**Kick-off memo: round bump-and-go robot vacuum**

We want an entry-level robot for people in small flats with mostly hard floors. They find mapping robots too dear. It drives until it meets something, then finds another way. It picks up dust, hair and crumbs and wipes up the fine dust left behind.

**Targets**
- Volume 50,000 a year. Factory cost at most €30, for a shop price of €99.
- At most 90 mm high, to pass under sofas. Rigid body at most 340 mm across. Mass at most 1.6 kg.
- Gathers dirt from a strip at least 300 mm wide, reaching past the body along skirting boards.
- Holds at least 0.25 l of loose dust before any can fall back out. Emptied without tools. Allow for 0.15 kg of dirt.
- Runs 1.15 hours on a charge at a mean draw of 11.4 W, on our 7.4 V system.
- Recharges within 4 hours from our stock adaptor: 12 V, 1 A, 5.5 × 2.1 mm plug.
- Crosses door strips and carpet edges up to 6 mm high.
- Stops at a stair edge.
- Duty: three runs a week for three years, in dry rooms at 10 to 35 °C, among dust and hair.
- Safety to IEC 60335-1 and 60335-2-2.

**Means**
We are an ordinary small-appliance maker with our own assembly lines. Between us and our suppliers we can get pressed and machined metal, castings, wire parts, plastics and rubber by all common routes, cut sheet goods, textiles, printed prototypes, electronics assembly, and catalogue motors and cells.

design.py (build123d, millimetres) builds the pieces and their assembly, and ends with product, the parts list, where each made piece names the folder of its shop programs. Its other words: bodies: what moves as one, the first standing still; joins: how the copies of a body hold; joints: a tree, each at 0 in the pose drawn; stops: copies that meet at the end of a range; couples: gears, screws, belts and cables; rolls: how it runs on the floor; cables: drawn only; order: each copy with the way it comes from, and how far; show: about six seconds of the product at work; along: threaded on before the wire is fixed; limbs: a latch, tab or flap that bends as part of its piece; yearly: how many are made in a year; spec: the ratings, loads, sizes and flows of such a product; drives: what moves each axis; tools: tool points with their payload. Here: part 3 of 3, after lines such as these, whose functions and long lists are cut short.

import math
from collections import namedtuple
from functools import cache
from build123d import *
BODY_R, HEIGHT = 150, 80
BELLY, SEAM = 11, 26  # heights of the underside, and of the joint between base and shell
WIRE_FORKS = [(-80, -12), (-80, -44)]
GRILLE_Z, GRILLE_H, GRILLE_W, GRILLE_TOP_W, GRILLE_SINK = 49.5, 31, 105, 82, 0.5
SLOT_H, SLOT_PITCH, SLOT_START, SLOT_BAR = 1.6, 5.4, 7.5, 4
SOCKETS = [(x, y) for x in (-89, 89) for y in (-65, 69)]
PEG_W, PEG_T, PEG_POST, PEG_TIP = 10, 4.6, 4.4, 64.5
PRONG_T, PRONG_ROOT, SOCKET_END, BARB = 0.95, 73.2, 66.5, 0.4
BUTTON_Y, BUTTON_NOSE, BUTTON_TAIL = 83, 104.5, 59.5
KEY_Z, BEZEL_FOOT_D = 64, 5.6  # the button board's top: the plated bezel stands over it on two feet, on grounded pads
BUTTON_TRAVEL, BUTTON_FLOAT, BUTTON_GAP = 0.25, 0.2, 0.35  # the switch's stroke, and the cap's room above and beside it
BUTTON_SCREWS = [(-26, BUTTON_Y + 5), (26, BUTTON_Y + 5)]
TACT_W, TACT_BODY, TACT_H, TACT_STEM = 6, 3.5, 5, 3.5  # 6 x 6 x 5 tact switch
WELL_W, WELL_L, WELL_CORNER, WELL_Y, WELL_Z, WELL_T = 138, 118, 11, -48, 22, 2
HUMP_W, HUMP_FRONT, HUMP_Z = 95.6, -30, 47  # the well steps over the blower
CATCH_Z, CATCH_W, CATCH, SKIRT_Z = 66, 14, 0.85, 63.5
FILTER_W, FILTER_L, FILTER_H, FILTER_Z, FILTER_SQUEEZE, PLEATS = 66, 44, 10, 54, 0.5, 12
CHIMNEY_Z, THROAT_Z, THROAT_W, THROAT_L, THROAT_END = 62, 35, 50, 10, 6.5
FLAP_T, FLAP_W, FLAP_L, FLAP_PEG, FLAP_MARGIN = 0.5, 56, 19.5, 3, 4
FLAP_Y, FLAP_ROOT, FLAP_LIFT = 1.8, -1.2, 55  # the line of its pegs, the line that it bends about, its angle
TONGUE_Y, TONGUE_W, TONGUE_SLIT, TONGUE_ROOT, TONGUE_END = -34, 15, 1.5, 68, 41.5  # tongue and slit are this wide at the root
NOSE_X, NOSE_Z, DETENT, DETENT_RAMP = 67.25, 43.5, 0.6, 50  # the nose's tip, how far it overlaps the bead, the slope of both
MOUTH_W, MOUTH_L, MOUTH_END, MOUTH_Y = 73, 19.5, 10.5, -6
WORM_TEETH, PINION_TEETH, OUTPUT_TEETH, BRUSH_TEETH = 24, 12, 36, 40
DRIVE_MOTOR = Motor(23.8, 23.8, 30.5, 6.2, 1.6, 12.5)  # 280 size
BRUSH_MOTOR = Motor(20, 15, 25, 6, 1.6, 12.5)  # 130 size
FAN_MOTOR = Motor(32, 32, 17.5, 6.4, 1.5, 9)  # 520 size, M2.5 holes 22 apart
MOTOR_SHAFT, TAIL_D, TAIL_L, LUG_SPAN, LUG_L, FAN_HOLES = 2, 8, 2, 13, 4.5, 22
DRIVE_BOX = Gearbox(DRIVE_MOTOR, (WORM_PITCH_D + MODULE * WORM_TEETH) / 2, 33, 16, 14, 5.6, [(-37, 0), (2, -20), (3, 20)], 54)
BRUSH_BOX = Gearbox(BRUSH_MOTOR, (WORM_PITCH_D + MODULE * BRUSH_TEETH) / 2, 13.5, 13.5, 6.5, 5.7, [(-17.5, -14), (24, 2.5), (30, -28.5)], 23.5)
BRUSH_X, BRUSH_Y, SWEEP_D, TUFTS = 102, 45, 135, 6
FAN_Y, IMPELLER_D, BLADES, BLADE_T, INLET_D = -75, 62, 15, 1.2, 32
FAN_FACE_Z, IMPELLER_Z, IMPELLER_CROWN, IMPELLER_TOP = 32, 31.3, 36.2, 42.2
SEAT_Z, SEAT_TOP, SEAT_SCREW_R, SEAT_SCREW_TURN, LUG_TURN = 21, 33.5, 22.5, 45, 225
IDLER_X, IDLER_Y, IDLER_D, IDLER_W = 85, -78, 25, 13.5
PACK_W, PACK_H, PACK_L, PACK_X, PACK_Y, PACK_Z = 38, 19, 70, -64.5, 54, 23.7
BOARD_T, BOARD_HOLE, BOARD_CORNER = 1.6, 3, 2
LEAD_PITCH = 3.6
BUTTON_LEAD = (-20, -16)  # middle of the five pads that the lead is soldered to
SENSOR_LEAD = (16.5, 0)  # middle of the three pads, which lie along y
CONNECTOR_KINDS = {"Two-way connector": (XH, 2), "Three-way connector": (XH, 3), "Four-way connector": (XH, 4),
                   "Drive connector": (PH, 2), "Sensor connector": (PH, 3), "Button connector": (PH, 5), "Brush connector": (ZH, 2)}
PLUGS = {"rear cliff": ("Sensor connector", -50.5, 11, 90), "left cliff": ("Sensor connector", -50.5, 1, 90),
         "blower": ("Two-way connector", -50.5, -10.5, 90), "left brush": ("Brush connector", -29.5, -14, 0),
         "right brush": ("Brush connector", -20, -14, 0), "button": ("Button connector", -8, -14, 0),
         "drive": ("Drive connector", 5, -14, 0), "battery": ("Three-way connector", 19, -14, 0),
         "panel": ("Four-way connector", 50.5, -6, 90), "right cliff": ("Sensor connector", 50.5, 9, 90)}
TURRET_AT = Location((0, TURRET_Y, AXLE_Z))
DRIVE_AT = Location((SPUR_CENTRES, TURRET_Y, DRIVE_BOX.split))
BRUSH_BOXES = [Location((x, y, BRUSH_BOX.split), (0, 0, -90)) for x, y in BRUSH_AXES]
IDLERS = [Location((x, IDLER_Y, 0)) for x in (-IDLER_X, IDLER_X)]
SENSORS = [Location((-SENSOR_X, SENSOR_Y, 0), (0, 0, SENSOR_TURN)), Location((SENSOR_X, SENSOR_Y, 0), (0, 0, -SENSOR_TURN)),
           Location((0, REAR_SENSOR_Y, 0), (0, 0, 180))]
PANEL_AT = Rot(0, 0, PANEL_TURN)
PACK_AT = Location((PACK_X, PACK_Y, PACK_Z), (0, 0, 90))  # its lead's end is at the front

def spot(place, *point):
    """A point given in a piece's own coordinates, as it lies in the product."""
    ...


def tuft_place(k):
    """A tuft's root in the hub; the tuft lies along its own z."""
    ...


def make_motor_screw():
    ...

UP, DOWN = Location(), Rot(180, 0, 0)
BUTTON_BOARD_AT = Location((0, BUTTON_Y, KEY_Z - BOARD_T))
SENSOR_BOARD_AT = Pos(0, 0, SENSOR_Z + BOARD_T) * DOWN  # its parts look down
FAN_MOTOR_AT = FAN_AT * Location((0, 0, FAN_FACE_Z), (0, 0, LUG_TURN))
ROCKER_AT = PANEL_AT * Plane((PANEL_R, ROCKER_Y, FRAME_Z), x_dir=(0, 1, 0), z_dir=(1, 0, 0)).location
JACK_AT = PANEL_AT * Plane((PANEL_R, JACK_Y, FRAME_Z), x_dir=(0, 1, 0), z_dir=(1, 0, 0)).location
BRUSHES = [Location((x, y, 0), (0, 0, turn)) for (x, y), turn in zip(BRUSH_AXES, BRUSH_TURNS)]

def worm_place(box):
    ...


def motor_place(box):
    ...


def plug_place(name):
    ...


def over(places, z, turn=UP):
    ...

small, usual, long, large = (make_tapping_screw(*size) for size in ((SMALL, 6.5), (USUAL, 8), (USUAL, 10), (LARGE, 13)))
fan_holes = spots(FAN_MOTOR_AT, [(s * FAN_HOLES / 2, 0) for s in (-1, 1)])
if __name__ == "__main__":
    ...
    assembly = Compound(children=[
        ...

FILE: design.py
        *[place * long for place in over(BUTTON_SCREWS, KEY_Z - BOARD_T, DOWN)],  # Long screw
        *[place * make_motor_screw() for place in over(fan_holes, SEAT_TOP)],  # Motor screw
    ])


# ================================================================ Wiring

def heading(place, *way):
    """A direction given in a piece's own coordinates, as it lies in the product."""
    return tuple(Vector(spot(place, *way)) - place.position)


def plug_pins(name):
    """Where the leads leave a plug of the main board."""
    series, ways = CONNECTOR_KINDS[PLUGS[name][0]]
    return [(spot(plug_place(name), (k - (ways - 1) / 2) * series.pitch, -0.5, series.height), (0, 0, 1)) for k in range(ways)]


def terminals(place, points, way):
    return [(spot(place, *p), heading(place, *way)) for p in points]


def motor_lugs(place, m):
    return terminals(place, [(s * LUG_SPAN / 2, 0, -m.length - LUG_L) for s in (-1, 1)], (0, 0, 1))

def sensor_pads(place):
    return terminals(place * SENSOR_BOARD_AT, [(SENSOR_LEAD[0], k * LEAD_PITCH, 0) for k in (-1, 0, 1)], (0, 0, 1))


def leads(d, colours, starts, route, ends):
    """Wires that run side by side from their starts along the route to their ends."""
    wires = []
    for k, (colour, start, end) in enumerate(zip(colours.split(), starts, ends)):
        middle = [Vector(p) for p in (start[0], *route, end[0])]
        through = [["frame", list(start[0]), list(start[1])]]
        for before, here, after in zip(middle, middle[1:], middle[2:]):
            way = ((here - before).normalized() + (after - here).normalized()).normalized()
            beside = Vector(-way.Y, way.X, 0).normalized() * (k - (len(starts) - 1) / 2) * (d + 0.1)
            through.append(["frame", list(here + beside), list(way)])
        wires.append({"d": d, "finish": f"{colour} plastic", "through": through + [["frame", list(end[0]), list(end[1])]]})
    return wires


POWER_WIRE, MOTOR_WIRE, SIGNAL_WIRE = 1.6, 1.3, 0.9  # 22, 24 and 28 AWG
PANEL_PINS = plug_pins("panel")
# Rails. Pack: 7.4 V (6.6 to 8.4), 1.5 A mean, 2.9 A peak; its own board cuts at 6 A and guards each cell. Plug "battery", 4 A fuse,
#        then the power switch to the motor rail.
#        Logic: 3.3 V, 80 mA while the cliff lamps flash and under 0.1 mA asleep, from regulator U2 on the motor rail or the charge socket.
#        Charge: 12 V 1 A adaptor (9 to 19 V do no harm), plug "panel". Charger U4 gives 1 A, then 8.4 V, and reads the pack's thermistor.
# Drive motor: H-bridge U3, limited to 1.5 A, plug "drive". Blower: transistor Q3, 1 A, started softly, plug "blower".
# Brush motors: transistor Q4, 0.15 A each and 0.6 A stalled, plugs "left brush" and "right brush", of one pin-out; the left motor's
# leads are crossed at its lugs, so that it turns the other way. A shunt tells the controller of a jam, and each has a self-resetting fuse.
# Cliff sensors: lamps flashed by Q6, receivers on analogue inputs of U1, each by its own plug. The button, plug "button", starts and
# stops all motors; the power switch, plug "panel", cuts their rail. There are no brakes or encoders.
CABLES = [
    *leads(POWER_WIRE, "black white red", plug_pins("battery"), [(13, 88, 55), (-8, 83, 46), (-32, 86, 42), (-48, 91, 43), (-62, 97, 33)],
           terminals(PACK_AT, [(PACK_L / 2, k * 2, 2) for k in (-1, 0, 1)], (-1, 0, 0))),
    *leads(POWER_WIRE, "red red", PANEL_PINS[:2], [(60, 95, 57), (92, 52, 50), (104, 20, 42)],
           terminals(ROCKER_AT, [(s * 3.5, 0, -17) for s in (-1, 1)], (0, 0, 1))),
    *leads(MOTOR_WIRE, "black red", PANEL_PINS[2:], [(62, 103, 58), (98, 62, 52), (111, 36, 43)],
           terminals(JACK_AT, [(s * 2, 0, -13) for s in (-1, 1)], (0, 0, 1))),
    *leads(MOTOR_WIRE, "red black", plug_pins("drive"), [(11, 87, 58), (45, 76, 57), (75, 66, 56), (82, 53, 54)],
           motor_lugs(DRIVE_AT * motor_place(DRIVE_BOX), DRIVE_MOTOR)),
    *leads(SIGNAL_WIRE, "red black", plug_pins("right brush"),
           [(-14, 90, 56), (-2, 79, 53), (30, 82, 50), (56, 78, 48), (80, 52, 42), (87, 15, 39), (89, -8, 34)],
           motor_lugs(BRUSH_BOXES[1] * motor_place(BRUSH_BOX), BRUSH_MOTOR)),
    *leads(SIGNAL_WIRE, "red black", plug_pins("left brush"), [(-38, 88, 56), (-90, 58, 45), (-113, 18, 39), (-115, -8, 34)],
           motor_lugs(BRUSH_BOXES[0] * motor_place(BRUSH_BOX), BRUSH_MOTOR)[::-1]),
    *leads(MOTOR_WIRE, "yellow green", plug_pins("blower"),
           [(-61, 91, 55), (-77, 55, 42), (-81, 18, 38), (-81, 1, 24), (*WIRE_FORKS[0], 18), (*WIRE_FORKS[1], 20), (-80, -62, 32), (-80, -80, 34),
            (-75, -100, 28), (-62, -113, 18), (-45, -126, 16), (-31, -121, 16), (-27, -106, 16)],
           terminals(FAN_MOTOR_AT, [(FAN_MOTOR.d / 2 + 1 + LUG_L / 2, s * 2.5, 1.8 - FAN_MOTOR.length) for s in (-1, 1)], (-1, 0, 0))),
    *leads(SIGNAL_WIRE, "red yellow black", plug_pins("rear cliff"),
           [(-61, 114, 57), (-80, 60, 48), (-81, 16, 41), (-81, 0, 28), (*WIRE_FORKS[0], 21), (*WIRE_FORKS[1], 23), (-81, -62, 35), (-81, -80, 37),
            (-73, -103, 36), (-52, -121, 36), (-27, -133, 36)], sensor_pads(SENSORS[2])),
    *leads(SIGNAL_WIRE, "red yellow black", plug_pins("left cliff"), [(-59, 113, 53)], sensor_pads(SENSORS[0])),
    *leads(SIGNAL_WIRE, "red yellow black", plug_pins("right cliff"), [(61, 115, 56), (86, 100, 46)], sensor_pads(SENSORS[1])),
    *leads(SIGNAL_WIRE, "red white green blue black", plug_pins("button"),
           [(-15, 86, 52), (-45, 76, 51), (-62, 55, 50), (-48, 42, 48), (-31, 60, 48)],
           terminals(BUTTON_BOARD_AT, [(BUTTON_LEAD[0] + (k - 2) * LEAD_PITCH, BUTTON_LEAD[1], 0) for k in range(5)], (0, 0, 1))),
]


# ================================================================ Product


def copies(name, first, last):
    return [f"{name}-{k}" for k in range(first, last + 1)]


def made(name, material, finish, **more):
    return {name: {"folder": name.lower().replace(" ", "_"), "material": material, "finish": finish, **more}}


def bought(name, what, material, finish, grams, **more):
    return {name: {"bought": what, "material": material, "finish": finish, "grams": grams, **more}}


def motor(name, what, grams, **more):
    return {**bought(f"{name} motor", what, "steel", "zinc steel", grams, **more), **bought(f"{name} rotor", what, "steel", "steel", 0.8)}


def put(names, way=(0, 0, 1), travel=70):
    return {"put": [names] if isinstance(names, str) else names, "from": list(way), "travel": travel}


def first(*names):
    return {"put": list(names)}


def group(name, steps, way=(0, 0, 1), travel=70):
    return [{"group": name, "steps": steps}, put("@" + name, way, travel)]


def hinge(name, on, at, axis, **more):
    return {"name": name, "type": "hinge", "on": on, "moves": name, "at": list(at), "axis": list(axis), **more}


def lift(name, low, high, **more):
    return {"name": name, "type": "slide", "on": "frame", "moves": name, "at": [0, 0, HEIGHT], "axis": [0, 0, 1], "range": [low, high], **more}


def leaf(name, of, root, size, angle, side):
    """A catch that hangs from its root, and bends toward -x if side is positive."""
    (x, y, z), (t, w, h) = root, size
    return {"name": name, "of": of, "box": [[x - t / 2, y - w / 2, z - h], [x + t / 2, y + w / 2, z]],
            "at": list(root), "axis": [0, math.copysign(1, side), 0], "range": [0, angle]}


PRONGS = {f"prong {k + 1}": 3.5 for k in range(len(SOCKETS))}
TONGUES = {"left tongue": 1.6, "right tongue": 1.6}
WHITE, BLACK, NATURAL = "#ecebf1 plastic", "#19191b plastic", "#f1eee2 plastic"
BELOW, LEFT, RIGHT, AHEAD = (0, 0, -1), (-1, 0, 0), (1, 0, 0), (0, 1, 0)
OUTWARD, INWARD = spot(PANEL_AT, 1, 0, 0), spot(PANEL_AT, -1, 0, 0)
SIDES = ((1, "left"), (2, "right"))
CONNECTORS = [name for kind in CONNECTOR_KINDS for name in copies(kind, 1, [plug[0] for plug in PLUGS.values()].count(kind))]
TACT = "tact switch 6 x 6 x 5, 2.5 N, 12 V 50 mA"
TAPE = "hook-and-loop tape 40 wide, self-adhesive hook side"


def sweeping(angle):
    """The brushes turn inward at the front while the blower runs."""
    return {"left brush": -angle, "right brush": angle, "impeller": 6 * angle}


def tufts(n):
    return copies("Tuft", TUFTS * (n - 1) + 1, TUFTS * n)


def brush_steps(n):
    """A brush module goes into the base, and its brush clicks on from below."""
    shoot = [put(name, heading(BRUSHES[n - 1] * tuft_place(k), 0, 0, 1), 12) for k, name in enumerate(tufts(n))]
    return [put(f"Felt washer-{n}"), put(f"Brush case-{n}"), put(f"Brush wheel-{n}"),
            *group(f"brush motor {n}", [first(f"Brush motor-{n}", f"Brush rotor-{n}"), put(f"Worm-{n}", AHEAD, 15)]),
            put(f"Brush cover-{n}"), put(copies("Long screw", 2 + 3 * n, 4 + 3 * n)),
            *group(f"brush {n}", [first(f"Brush hub-{n}"), *shoot], BELOW, 20)]


product = {
    "name": "Round bump-and-go robot vacuum",
    "yearly": 50000,
    "pieces": {
        **made("Base plate", "ABS", BLACK), **made("Upper shell", "ABS", WHITE), **made("Lid", "ABS", WHITE),
        **made("Bezel", "ABS", "chrome"), **made("Button cap", "PC", "#e9eaf3 plastic"), **made("Socket panel", "ABS", WHITE),
        **made("Bin", "PP", "#dfe0dc plastic"), **made("Bin cover", "PP", "#dfe0dc plastic"),
        **made("Inlet flap", "silicone", "#55575e rubber", flexible=True), **made("Suction mouth", "TPE", "#3a3b40 plastic"),
        **made("Mouth seal", "foam", "black foam"), **made("Blower seal", "foam", "black foam"),
        **made("Blower seat", "ABS", BLACK), **made("Impeller", "ABS", "#d5d7dc plastic"), **made("Blower cover", "ABS", BLACK),
        **made("Turret body", "acetal (POM)", BLACK), **made("Turret cap", "acetal (POM)", BLACK),
        **made("Axle", "cold-heading steel C10C", "nickel"), **made("Drive shaft", "cold-heading steel C10C", "nickel"),
        **made("Mitre gear", "PA6-GF30", NATURAL), **made("Wheel hub", "ABS", BLACK), **made("Tyre", "rubber NR", "#2c2c2d rubber"),
        **made("Drive case", "acetal (POM)", BLACK), **made("Drive cover", "acetal (POM)", BLACK),
        **made("Output gear", "acetal (POM)", NATURAL), **made("Worm wheel", "PA6", NATURAL), **made("Worm", "acetal (POM)", NATURAL),
        **made("Brush case", "acetal (POM)", BLACK), **made("Brush cover", "acetal (POM)", BLACK), **made("Brush wheel", "PA6", BLACK),
        **made("Felt washer", "felt", "grey felt"), **made("Brush hub", "PP", BLACK), **made("Idler", "acetal (POM)", "#4a4a4b plastic"),
        **made("Pad", "fabric", "#63b2dd fabric"), **made("Pad fleece", "fabric", "white fabric"),
        **made("Thrust washer", "felt", "grey felt"), **made("Cliff pane", "PC", "#1c1a20 plastic"),
        **made("Cliff holder", "ABS", BLACK), **made("Cell strap", "ABS", BLACK), **made("Cell cushion", "foam", "black foam"),
        **made("Main board", "FR4", "green"), **made("Button board", "FR4", "green"), **made("Cliff board", "FR4", "black"),
        **motor("Drive", "brushed DC motor, 280 size, 7.4 V 4.4 W, 8000 rpm at 3.2 mN m, knurled shaft", 42),
        **motor("Brush", "brushed DC motor, 130 size, 7.4 V 1.1 W, 6400 rpm at 0.85 mN m, knurled shaft", 17),
        **motor("Blower", "brushed DC motor, 520 size, 7.4 V 7 W, 14000 rpm at 3 mN m, knurled shaft", 45,
                threads=[{"male": False, "d": 2.5, "pitch": 0.45, "from": [s * FAN_HOLES / 2, 0, 0],
                          "to": [s * FAN_HOLES / 2, 0, -3.5]} for s in (-1, 1)]),
        **bought("Battery pack", "lithium-ion pack 2S 18650, 7.4 V 2500 mAh, sleeved, with 6 A protection board, NTC thermistor 10 k and lead",
                 "PVC", "#8d62a8 plastic", 98),
        **bought("Filter", "pleated HEPA filter cartridge 66 x 44 x 10, in a soft non-woven frame", "felt", "white", 7),
        **bought("Tuft", "tuft of nylon bristles, 61 long, folded over a steel anchor", "nylon", "#b9b3a8 plastic", 0.25, flexible=True),
        **bought("Hook tape", TAPE, "webbing", "black fabric", 2), **bought("Loop tape", TAPE, "webbing", "white fabric", 2),
        **bought("Pad binding", "bias binding tape, folded", "fabric", "#9fc4ea fabric", 2),
        **bought("Tact switch", TACT, "plastic", BLACK, 0.2), **bought("Tact plunger", TACT, "plastic", BLACK, 0.05),
        **bought("Power switch", "snap-in rocker switch 21 x 15, 6 A", "plastic", BLACK, 4),
        **{kind: {"bought": f"JST {series.name} {ways}-way socket with keyed plug, {series.amps} A", "material": "nylon",
                  "finish": NATURAL, "grams": round(0.07 * series.pitch * ways, 1)} for kind, (series, ways) in CONNECTOR_KINDS.items()},
        "Charge socket": {"bought": "JACK 5.5x2.1"}, "Socket nut": {"bought": "ISO4035 M8x1"},
        "Gear pin": {"bought": "ISO2338 2x18"}, "Idler pin": {"bought": "ISO2338 3x30"}, "Motor screw": {"bought": "ISO7045 M2.5x4"},
        "Case screw": {"bought": "TAPPING 2.9x13"}, "Small screw": {"bought": "TAPPING 2.2x6.5"},
        "Short screw": {"bought": "TAPPING 2.6x8"}, "Long screw": {"bought": "TAPPING 2.6x10"},
    },
    "bodies": {
        "frame": ["Base plate-1"],
        "swivel": ["Turret body-1", "Turret cap-1", *copies("Small screw", 1, 2)],
        "wheels": ["Axle-1", "Mitre gear-2", *copies("Wheel hub", 1, 2), *copies("Tyre", 1, 2)],
        "drive shaft": ["Drive shaft-1", "Mitre gear-1", "Output gear-1"],
        "worm wheel": ["Worm wheel-1"],
        "drive rotor": ["Drive rotor-1", "Worm-3"],
        "impeller": ["Impeller-1", "Blower rotor-1"],
        **{f"{side} brush": [f"Brush wheel-{n}", f"Brush hub-{n}", *tufts(n)] for n, side in SIDES},
        **{f"{side} brush rotor": [f"Brush rotor-{n}", f"Worm-{n}"] for n, side in SIDES},
        **{f"{side} idler": [f"Idler-{n}"] for n, side in SIDES},
        "button": ["Button cap-1", "Tact plunger-1"],
        "lid": ["Lid-1"],
        "bin": ["Bin-1", "Bin cover-1", "Inlet flap-1", "Filter-1"],
    },
    "joins": [
        ["Mitre gear-1", "Drive shaft-1", "press"], ["Output gear-1", "Drive shaft-1", "press"], ["Mitre gear-2", "Axle-1", "press"],
        ["Worm-3", "Drive rotor-1", "press"], ["Impeller-1", "Blower rotor-1", "press"],
        *[join for n in (1, 2) for join in (
            [f"Wheel hub-{n}", "Axle-1", "press"], [f"Tyre-{n}", f"Wheel hub-{n}", "press"], [f"Worm-{n}", f"Brush rotor-{n}", "press"],
            [f"Brush hub-{n}", f"Brush wheel-{n}", "snap"], [f"Idler pin-{n}", "Base plate-1", "snap"],
            [f"Motor screw-{n}", "Blower motor-1", "glue"],  # thread-locking compound
            # Each tuft is held by its anchor, whose ends bite into the wall of the hole
            *[[tuft, f"Brush hub-{n}", "press"] for tuft in tufts(n)])],
        ["Bin cover-1", "Bin-1", "snap"], ["Filter-1", "Bin-1", "press"], ["Bin-1", "Inlet flap-1", "stake"],
        ["Mouth seal-1", "Suction mouth-1", "glue"], ["Blower seal-1", "Blower cover-1", "glue"],
        ["Cell cushion-1", "Cell strap-1", "glue"], ["Thrust washer-1", "Base plate-1", "glue"],
        *[[pane, f"Cliff holder-{n}", "glue"] for n in (1, 2, 3) for pane in copies("Cliff pane", 2 * n - 1, 2 * n)],
        ["Hook tape-1", "Base plate-1", "glue"], ["Loop tape-1", "Pad fleece-1", "sew"],
        ["Pad fleece-1", "Pad-1", "sew"], ["Pad binding-1", "Pad-1", "sew"],
        ["Power switch-1", "Socket panel-1", "snap"], ["Tact switch-1", "Button board-1", "solder"],
        *[[name, "Main board-1", "solder"] for name in CONNECTORS],
    ],
    "joints": [
        # While the wheels roll, the turret keeps its heading; when they are blocked, the shaft carries it round.
        # Its neck runs in the base's sleeve; the swivel is counted from the shaft, which has the same axis
        hinge("drive shaft", "frame", TURRET_AT.position, (0, 0, 1)),
        hinge("swivel", "drive shaft", TURRET_AT.position, (0, 0, 1)),
        hinge("wheels", "swivel", TURRET_AT.position, LEFT),
        hinge("worm wheel", "frame", DRIVE_AT.position, (0, 0, 1)),
        hinge("drive rotor", "frame", (DRIVE_AT * worm_place(DRIVE_BOX)).position, LEFT),
        hinge("impeller", "frame", (0, FAN_Y, FAN_FACE_Z), (0, 0, 1)),
        *[hinge(f"{side} brush", "frame", BRUSH_BOXES[n - 1].position, (0, 0, 1)) for n, side in SIDES],
        *[hinge(f"{side} brush rotor", "frame", (BRUSH_BOXES[n - 1] * worm_place(BRUSH_BOX)).position, AHEAD) for n, side in SIDES],
        *[hinge(f"{side} idler", "frame", spot(IDLERS[n - 1], 0, 0, IDLER_D / 2), LEFT) for n, side in SIDES],
        # The cap lies on the switch's plunger. Above its rest the cap floats alone, and the plunger stays
        lift("button", -BUTTON_TRAVEL, BUTTON_FLOAT, at=[0, BUTTON_Y, KEY_Z + TACT_H], holds_by=["Tact switch-1", "Tact plunger-1"]),
        lift("lid", 0, 110, comes_out=True, after=PRONGS, holds_by="hand"),
        lift("bin", 0, 65, comes_out=True, after={**PRONGS, "lid": 110, **TONGUES}, holds_by="hand", at=[0, WELL_Y, CATCH_Z]),
    ],
    "limbs": [
        # The draught lifts the flap; it falls shut when the blower stops, and keeps the dust in the bin.
        {"name": "flap", "of": "Inlet flap-1", "box": [[-FLAP_W, FLAP_Y - FLAP_L, -1], [FLAP_W, FLAP_ROOT, 1]],
         "at": [0, FLAP_ROOT, CHIMNEY_Z], "axis": list(LEFT), "range": [0, FLAP_LIFT]},
        *[leaf(name, "Lid-1", (x + math.copysign(PEG_W - PRONG_T, x) / 2, y, PRONG_ROOT), (2.4, PEG_T, PRONG_ROOT - PEG_TIP + 0.5), PRONGS[name], x)
          for name, (x, y) in zip(PRONGS, SOCKETS)],
        *[leaf(name, "Upper shell-1", (s * (NOSE_X + 2.3), TONGUE_Y, TONGUE_ROOT - 0.5), (5.2, TONGUE_W + 1, TONGUE_ROOT - TONGUE_END),
               TONGUES[name], -s) for name, s in zip(TONGUES, (-1, 1))],
    ],
    "stops": [{"joint": "button", "at": BUTTON_FLOAT, "between": ["Button cap-1", "Bezel-1"]},
              {"joint": "button", "at": -BUTTON_TRAVEL, "between": ["Tact plunger-1", "Tact switch-1"]},
              {"joint": "lid", "at": 0, "between": ["Lid-1", "Upper shell-1"]},
              {"joint": "bin", "at": 0, "between": ["Bin-1", "Upper shell-1"]}],
    "couples": [
        {"follows": "worm wheel", "drive": "drive shaft", "ratio": -OUTPUT_TEETH / PINION_TEETH, "between": ["Worm wheel-1", "Output gear-1"]},
        {"follows": "drive rotor", "drive": "worm wheel", "ratio": WORM_TEETH, "between": ["Worm-3", "Worm wheel-1"]},
        {"follows": "swivel", "drive": "wheels", "ratio": -1, "between": ["Mitre gear-1", "Mitre gear-2"]},
        *[{"follows": f"{side} brush rotor", "drive": f"{side} brush", "ratio": BRUSH_TEETH, "between": [f"Worm-{n}", f"Brush wheel-{n}"]}
          for n, side in SIDES],
    ],
    # The greased worms pass 0.46 of the torque. The drive's peak is that of its current limit, the others' that of a stall.
    "drives": [
        {"joint": "drive shaft", "by": ["Drive motor-1", "Drive rotor-1"], "rated": 0.1, "peak": 0.3, "speed": 666},
        *[{"joint": f"{side} brush", "by": [f"Brush motor-{n}", f"Brush rotor-{n}"], "rated": 0.015, "peak": 0.06, "speed": 960}
          for n, side in SIDES],
        {"joint": "impeller", "by": ["Blower motor-1", "Blower rotor-1"], "rated": 0.003, "peak": 0.009, "speed": 84000},
    ],
    "rolls": {"along": list(AHEAD), "wheels": [["wheels", "Tyre-1", "Tyre-2"], ["left idler", "Idler-1"], ["right idler", "Idler-2"]],
              "driven_by": "wheels"},
    "tools": [{"on": "Bin-1", "at": [0, WELL_Y, HUMP_Z], "payload_kg": 0.15}],  # half a litre of dust
    "cables": CABLES,
    "order": [
        first("Base plate-1"),
        *[step for n in (1, 2) for step in group(f"idler {n}", [first(f"Idler-{n}"), put(f"Idler pin-{n}", RIGHT, 30)], BELOW, 35)],
        put("Thrust washer-1", BELOW), put("Drive case-1"),
        *group("turret", [first("Turret body-1"), *group("shaft", [first("Drive shaft-1"), put("Mitre gear-1", BELOW, 12)], BELOW, 50)], BELOW),
        # The turret is still open, so that an anvil stands under the shaft's foot while the gear is pressed down to its shoulder.
        put("Output gear-1"),
        *group("axle", [
            first("Axle-1"), put("Mitre gear-2", RIGHT, 30),
            *group("left wheel", [first("Wheel hub-1"), put("Tyre-1", LEFT, 15)], LEFT, 20),
            *group("right wheel", [first("Wheel hub-2"), put("Tyre-2", RIGHT, 15)], RIGHT, 20)], BELOW, 40),
        put("Turret cap-1", BELOW, 30), put(copies("Small screw", 1, 2), BELOW, 20),
        put("Gear pin-1"), put("Worm wheel-1"),
        *group("drive motor", [first("Drive motor-1", "Drive rotor-1"), put("Worm-3", LEFT, 15)]),
        put("Drive cover-1"), put(copies("Long screw", 1, 4)),
        put("Suction mouth-1"), put(copies("Small screw", 3, 5)), put("Mouth seal-1"),
        *[step for n in (1, 2, 3)
          for step in group(f"sensor {n}", [first(f"Cliff holder-{n}"), put(copies("Cliff pane", 2 * n - 1, 2 * n), BELOW, 5)])],
        put(copies("Cliff board", 1, 3)), put(copies("Long screw", 11, 16)),
        *brush_steps(1), *brush_steps(2),
        *group("blower", [first("Blower motor-1", "Blower rotor-1"), put("Blower seat-1", travel=30), put(copies("Motor screw", 1, 2), travel=20)]),
        put(copies("Short screw", 1, 3)), put("Impeller-1"), put("Blower cover-1"), put(copies("Short screw", 4, 7)), put("Blower seal-1"),
        *group("controller", [first("Main board-1"), put(CONNECTORS, travel=15)]), put(copies("Short screw", 10, 13)),
        put("Battery pack-1"), *group("strap", [first("Cell strap-1"), put("Cell cushion-1", BELOW, 20)]), put(copies("Short screw", 8, 9)),
        *group("panel", [first("Socket panel-1"), put("Power switch-1", OUTWARD, 30), put("Charge socket-1", OUTWARD, 30),
                         put("Socket nut-1", INWARD, 20)]),
        *group("top", [
            first("Upper shell-1"),
            *group("start button", [first("Bezel-1"), put("Button cap-1", BELOW, 20)], BELOW),
            *group("key", [first("Button board-1"), put(["Tact switch-1", "Tact plunger-1"], travel=10)], BELOW),
            put(copies("Long screw", 17, 18), BELOW)]),
        put(copies("Case screw", 1, 5), BELOW),
        *group("dust bin", [first("Bin-1"), put("Inlet flap-1"), put("Filter-1"), put("Bin cover-1")]),
        put("Lid-1", travel=30),
        *group("mop", [first("Pad-1"), put("Pad fleece-1", travel=10), put("Pad binding-1", travel=12),
                       put(["Loop tape-1", "Hook tape-1"], travel=10)],
               BELOW, 20),
    ],
    "show": [
        {"move": {"button": -BUTTON_TRAVEL}, "seconds": 0.3}, {"light": True, "move": {"button": 0, "flap": FLAP_LIFT}, "seconds": 0.3},
        {"move": {"drive shaft": 720, "wheels": 720, **sweeping(1000)}, "seconds": 1.4, "steady": True},
        {"move": {"drive shaft": 1080, **sweeping(1600)}, "seconds": 1, "steady": True},
        {"move": {"drive shaft": 1440, "wheels": 1080, **sweeping(2100)}, "seconds": 0.8, "steady": True},
        {"move": {"flap": 0, **PRONGS}, "seconds": 0.2}, {"move": {"lid": 110}, "seconds": 1},
        {"move": TONGUES, "seconds": 0.1}, {"move": {"bin": 65}, "seconds": 1},
    ],
    "spec": {"size": [None, None, HEIGHT], "grams": 1400, "volts": 7.4, "watts": 11.4, "run_hours": 1.15, "flows": [
        {"of": "air", "in": [0, MOUTH_Y, BELLY], "out": [0, FAN_Y, FILTER_Z + FILTER_H + 4], "open": {"flap": FLAP_LIFT},
         "bore": 8},  # mouth to filter
        {"of": "air", "in": [0, FAN_Y, FILTER_Z - 1], "out": [-SLOT_START - 8, 2.5 - BODY_R, GRILLE_Z], "bore": 1.2}]},  # filter to grille
}
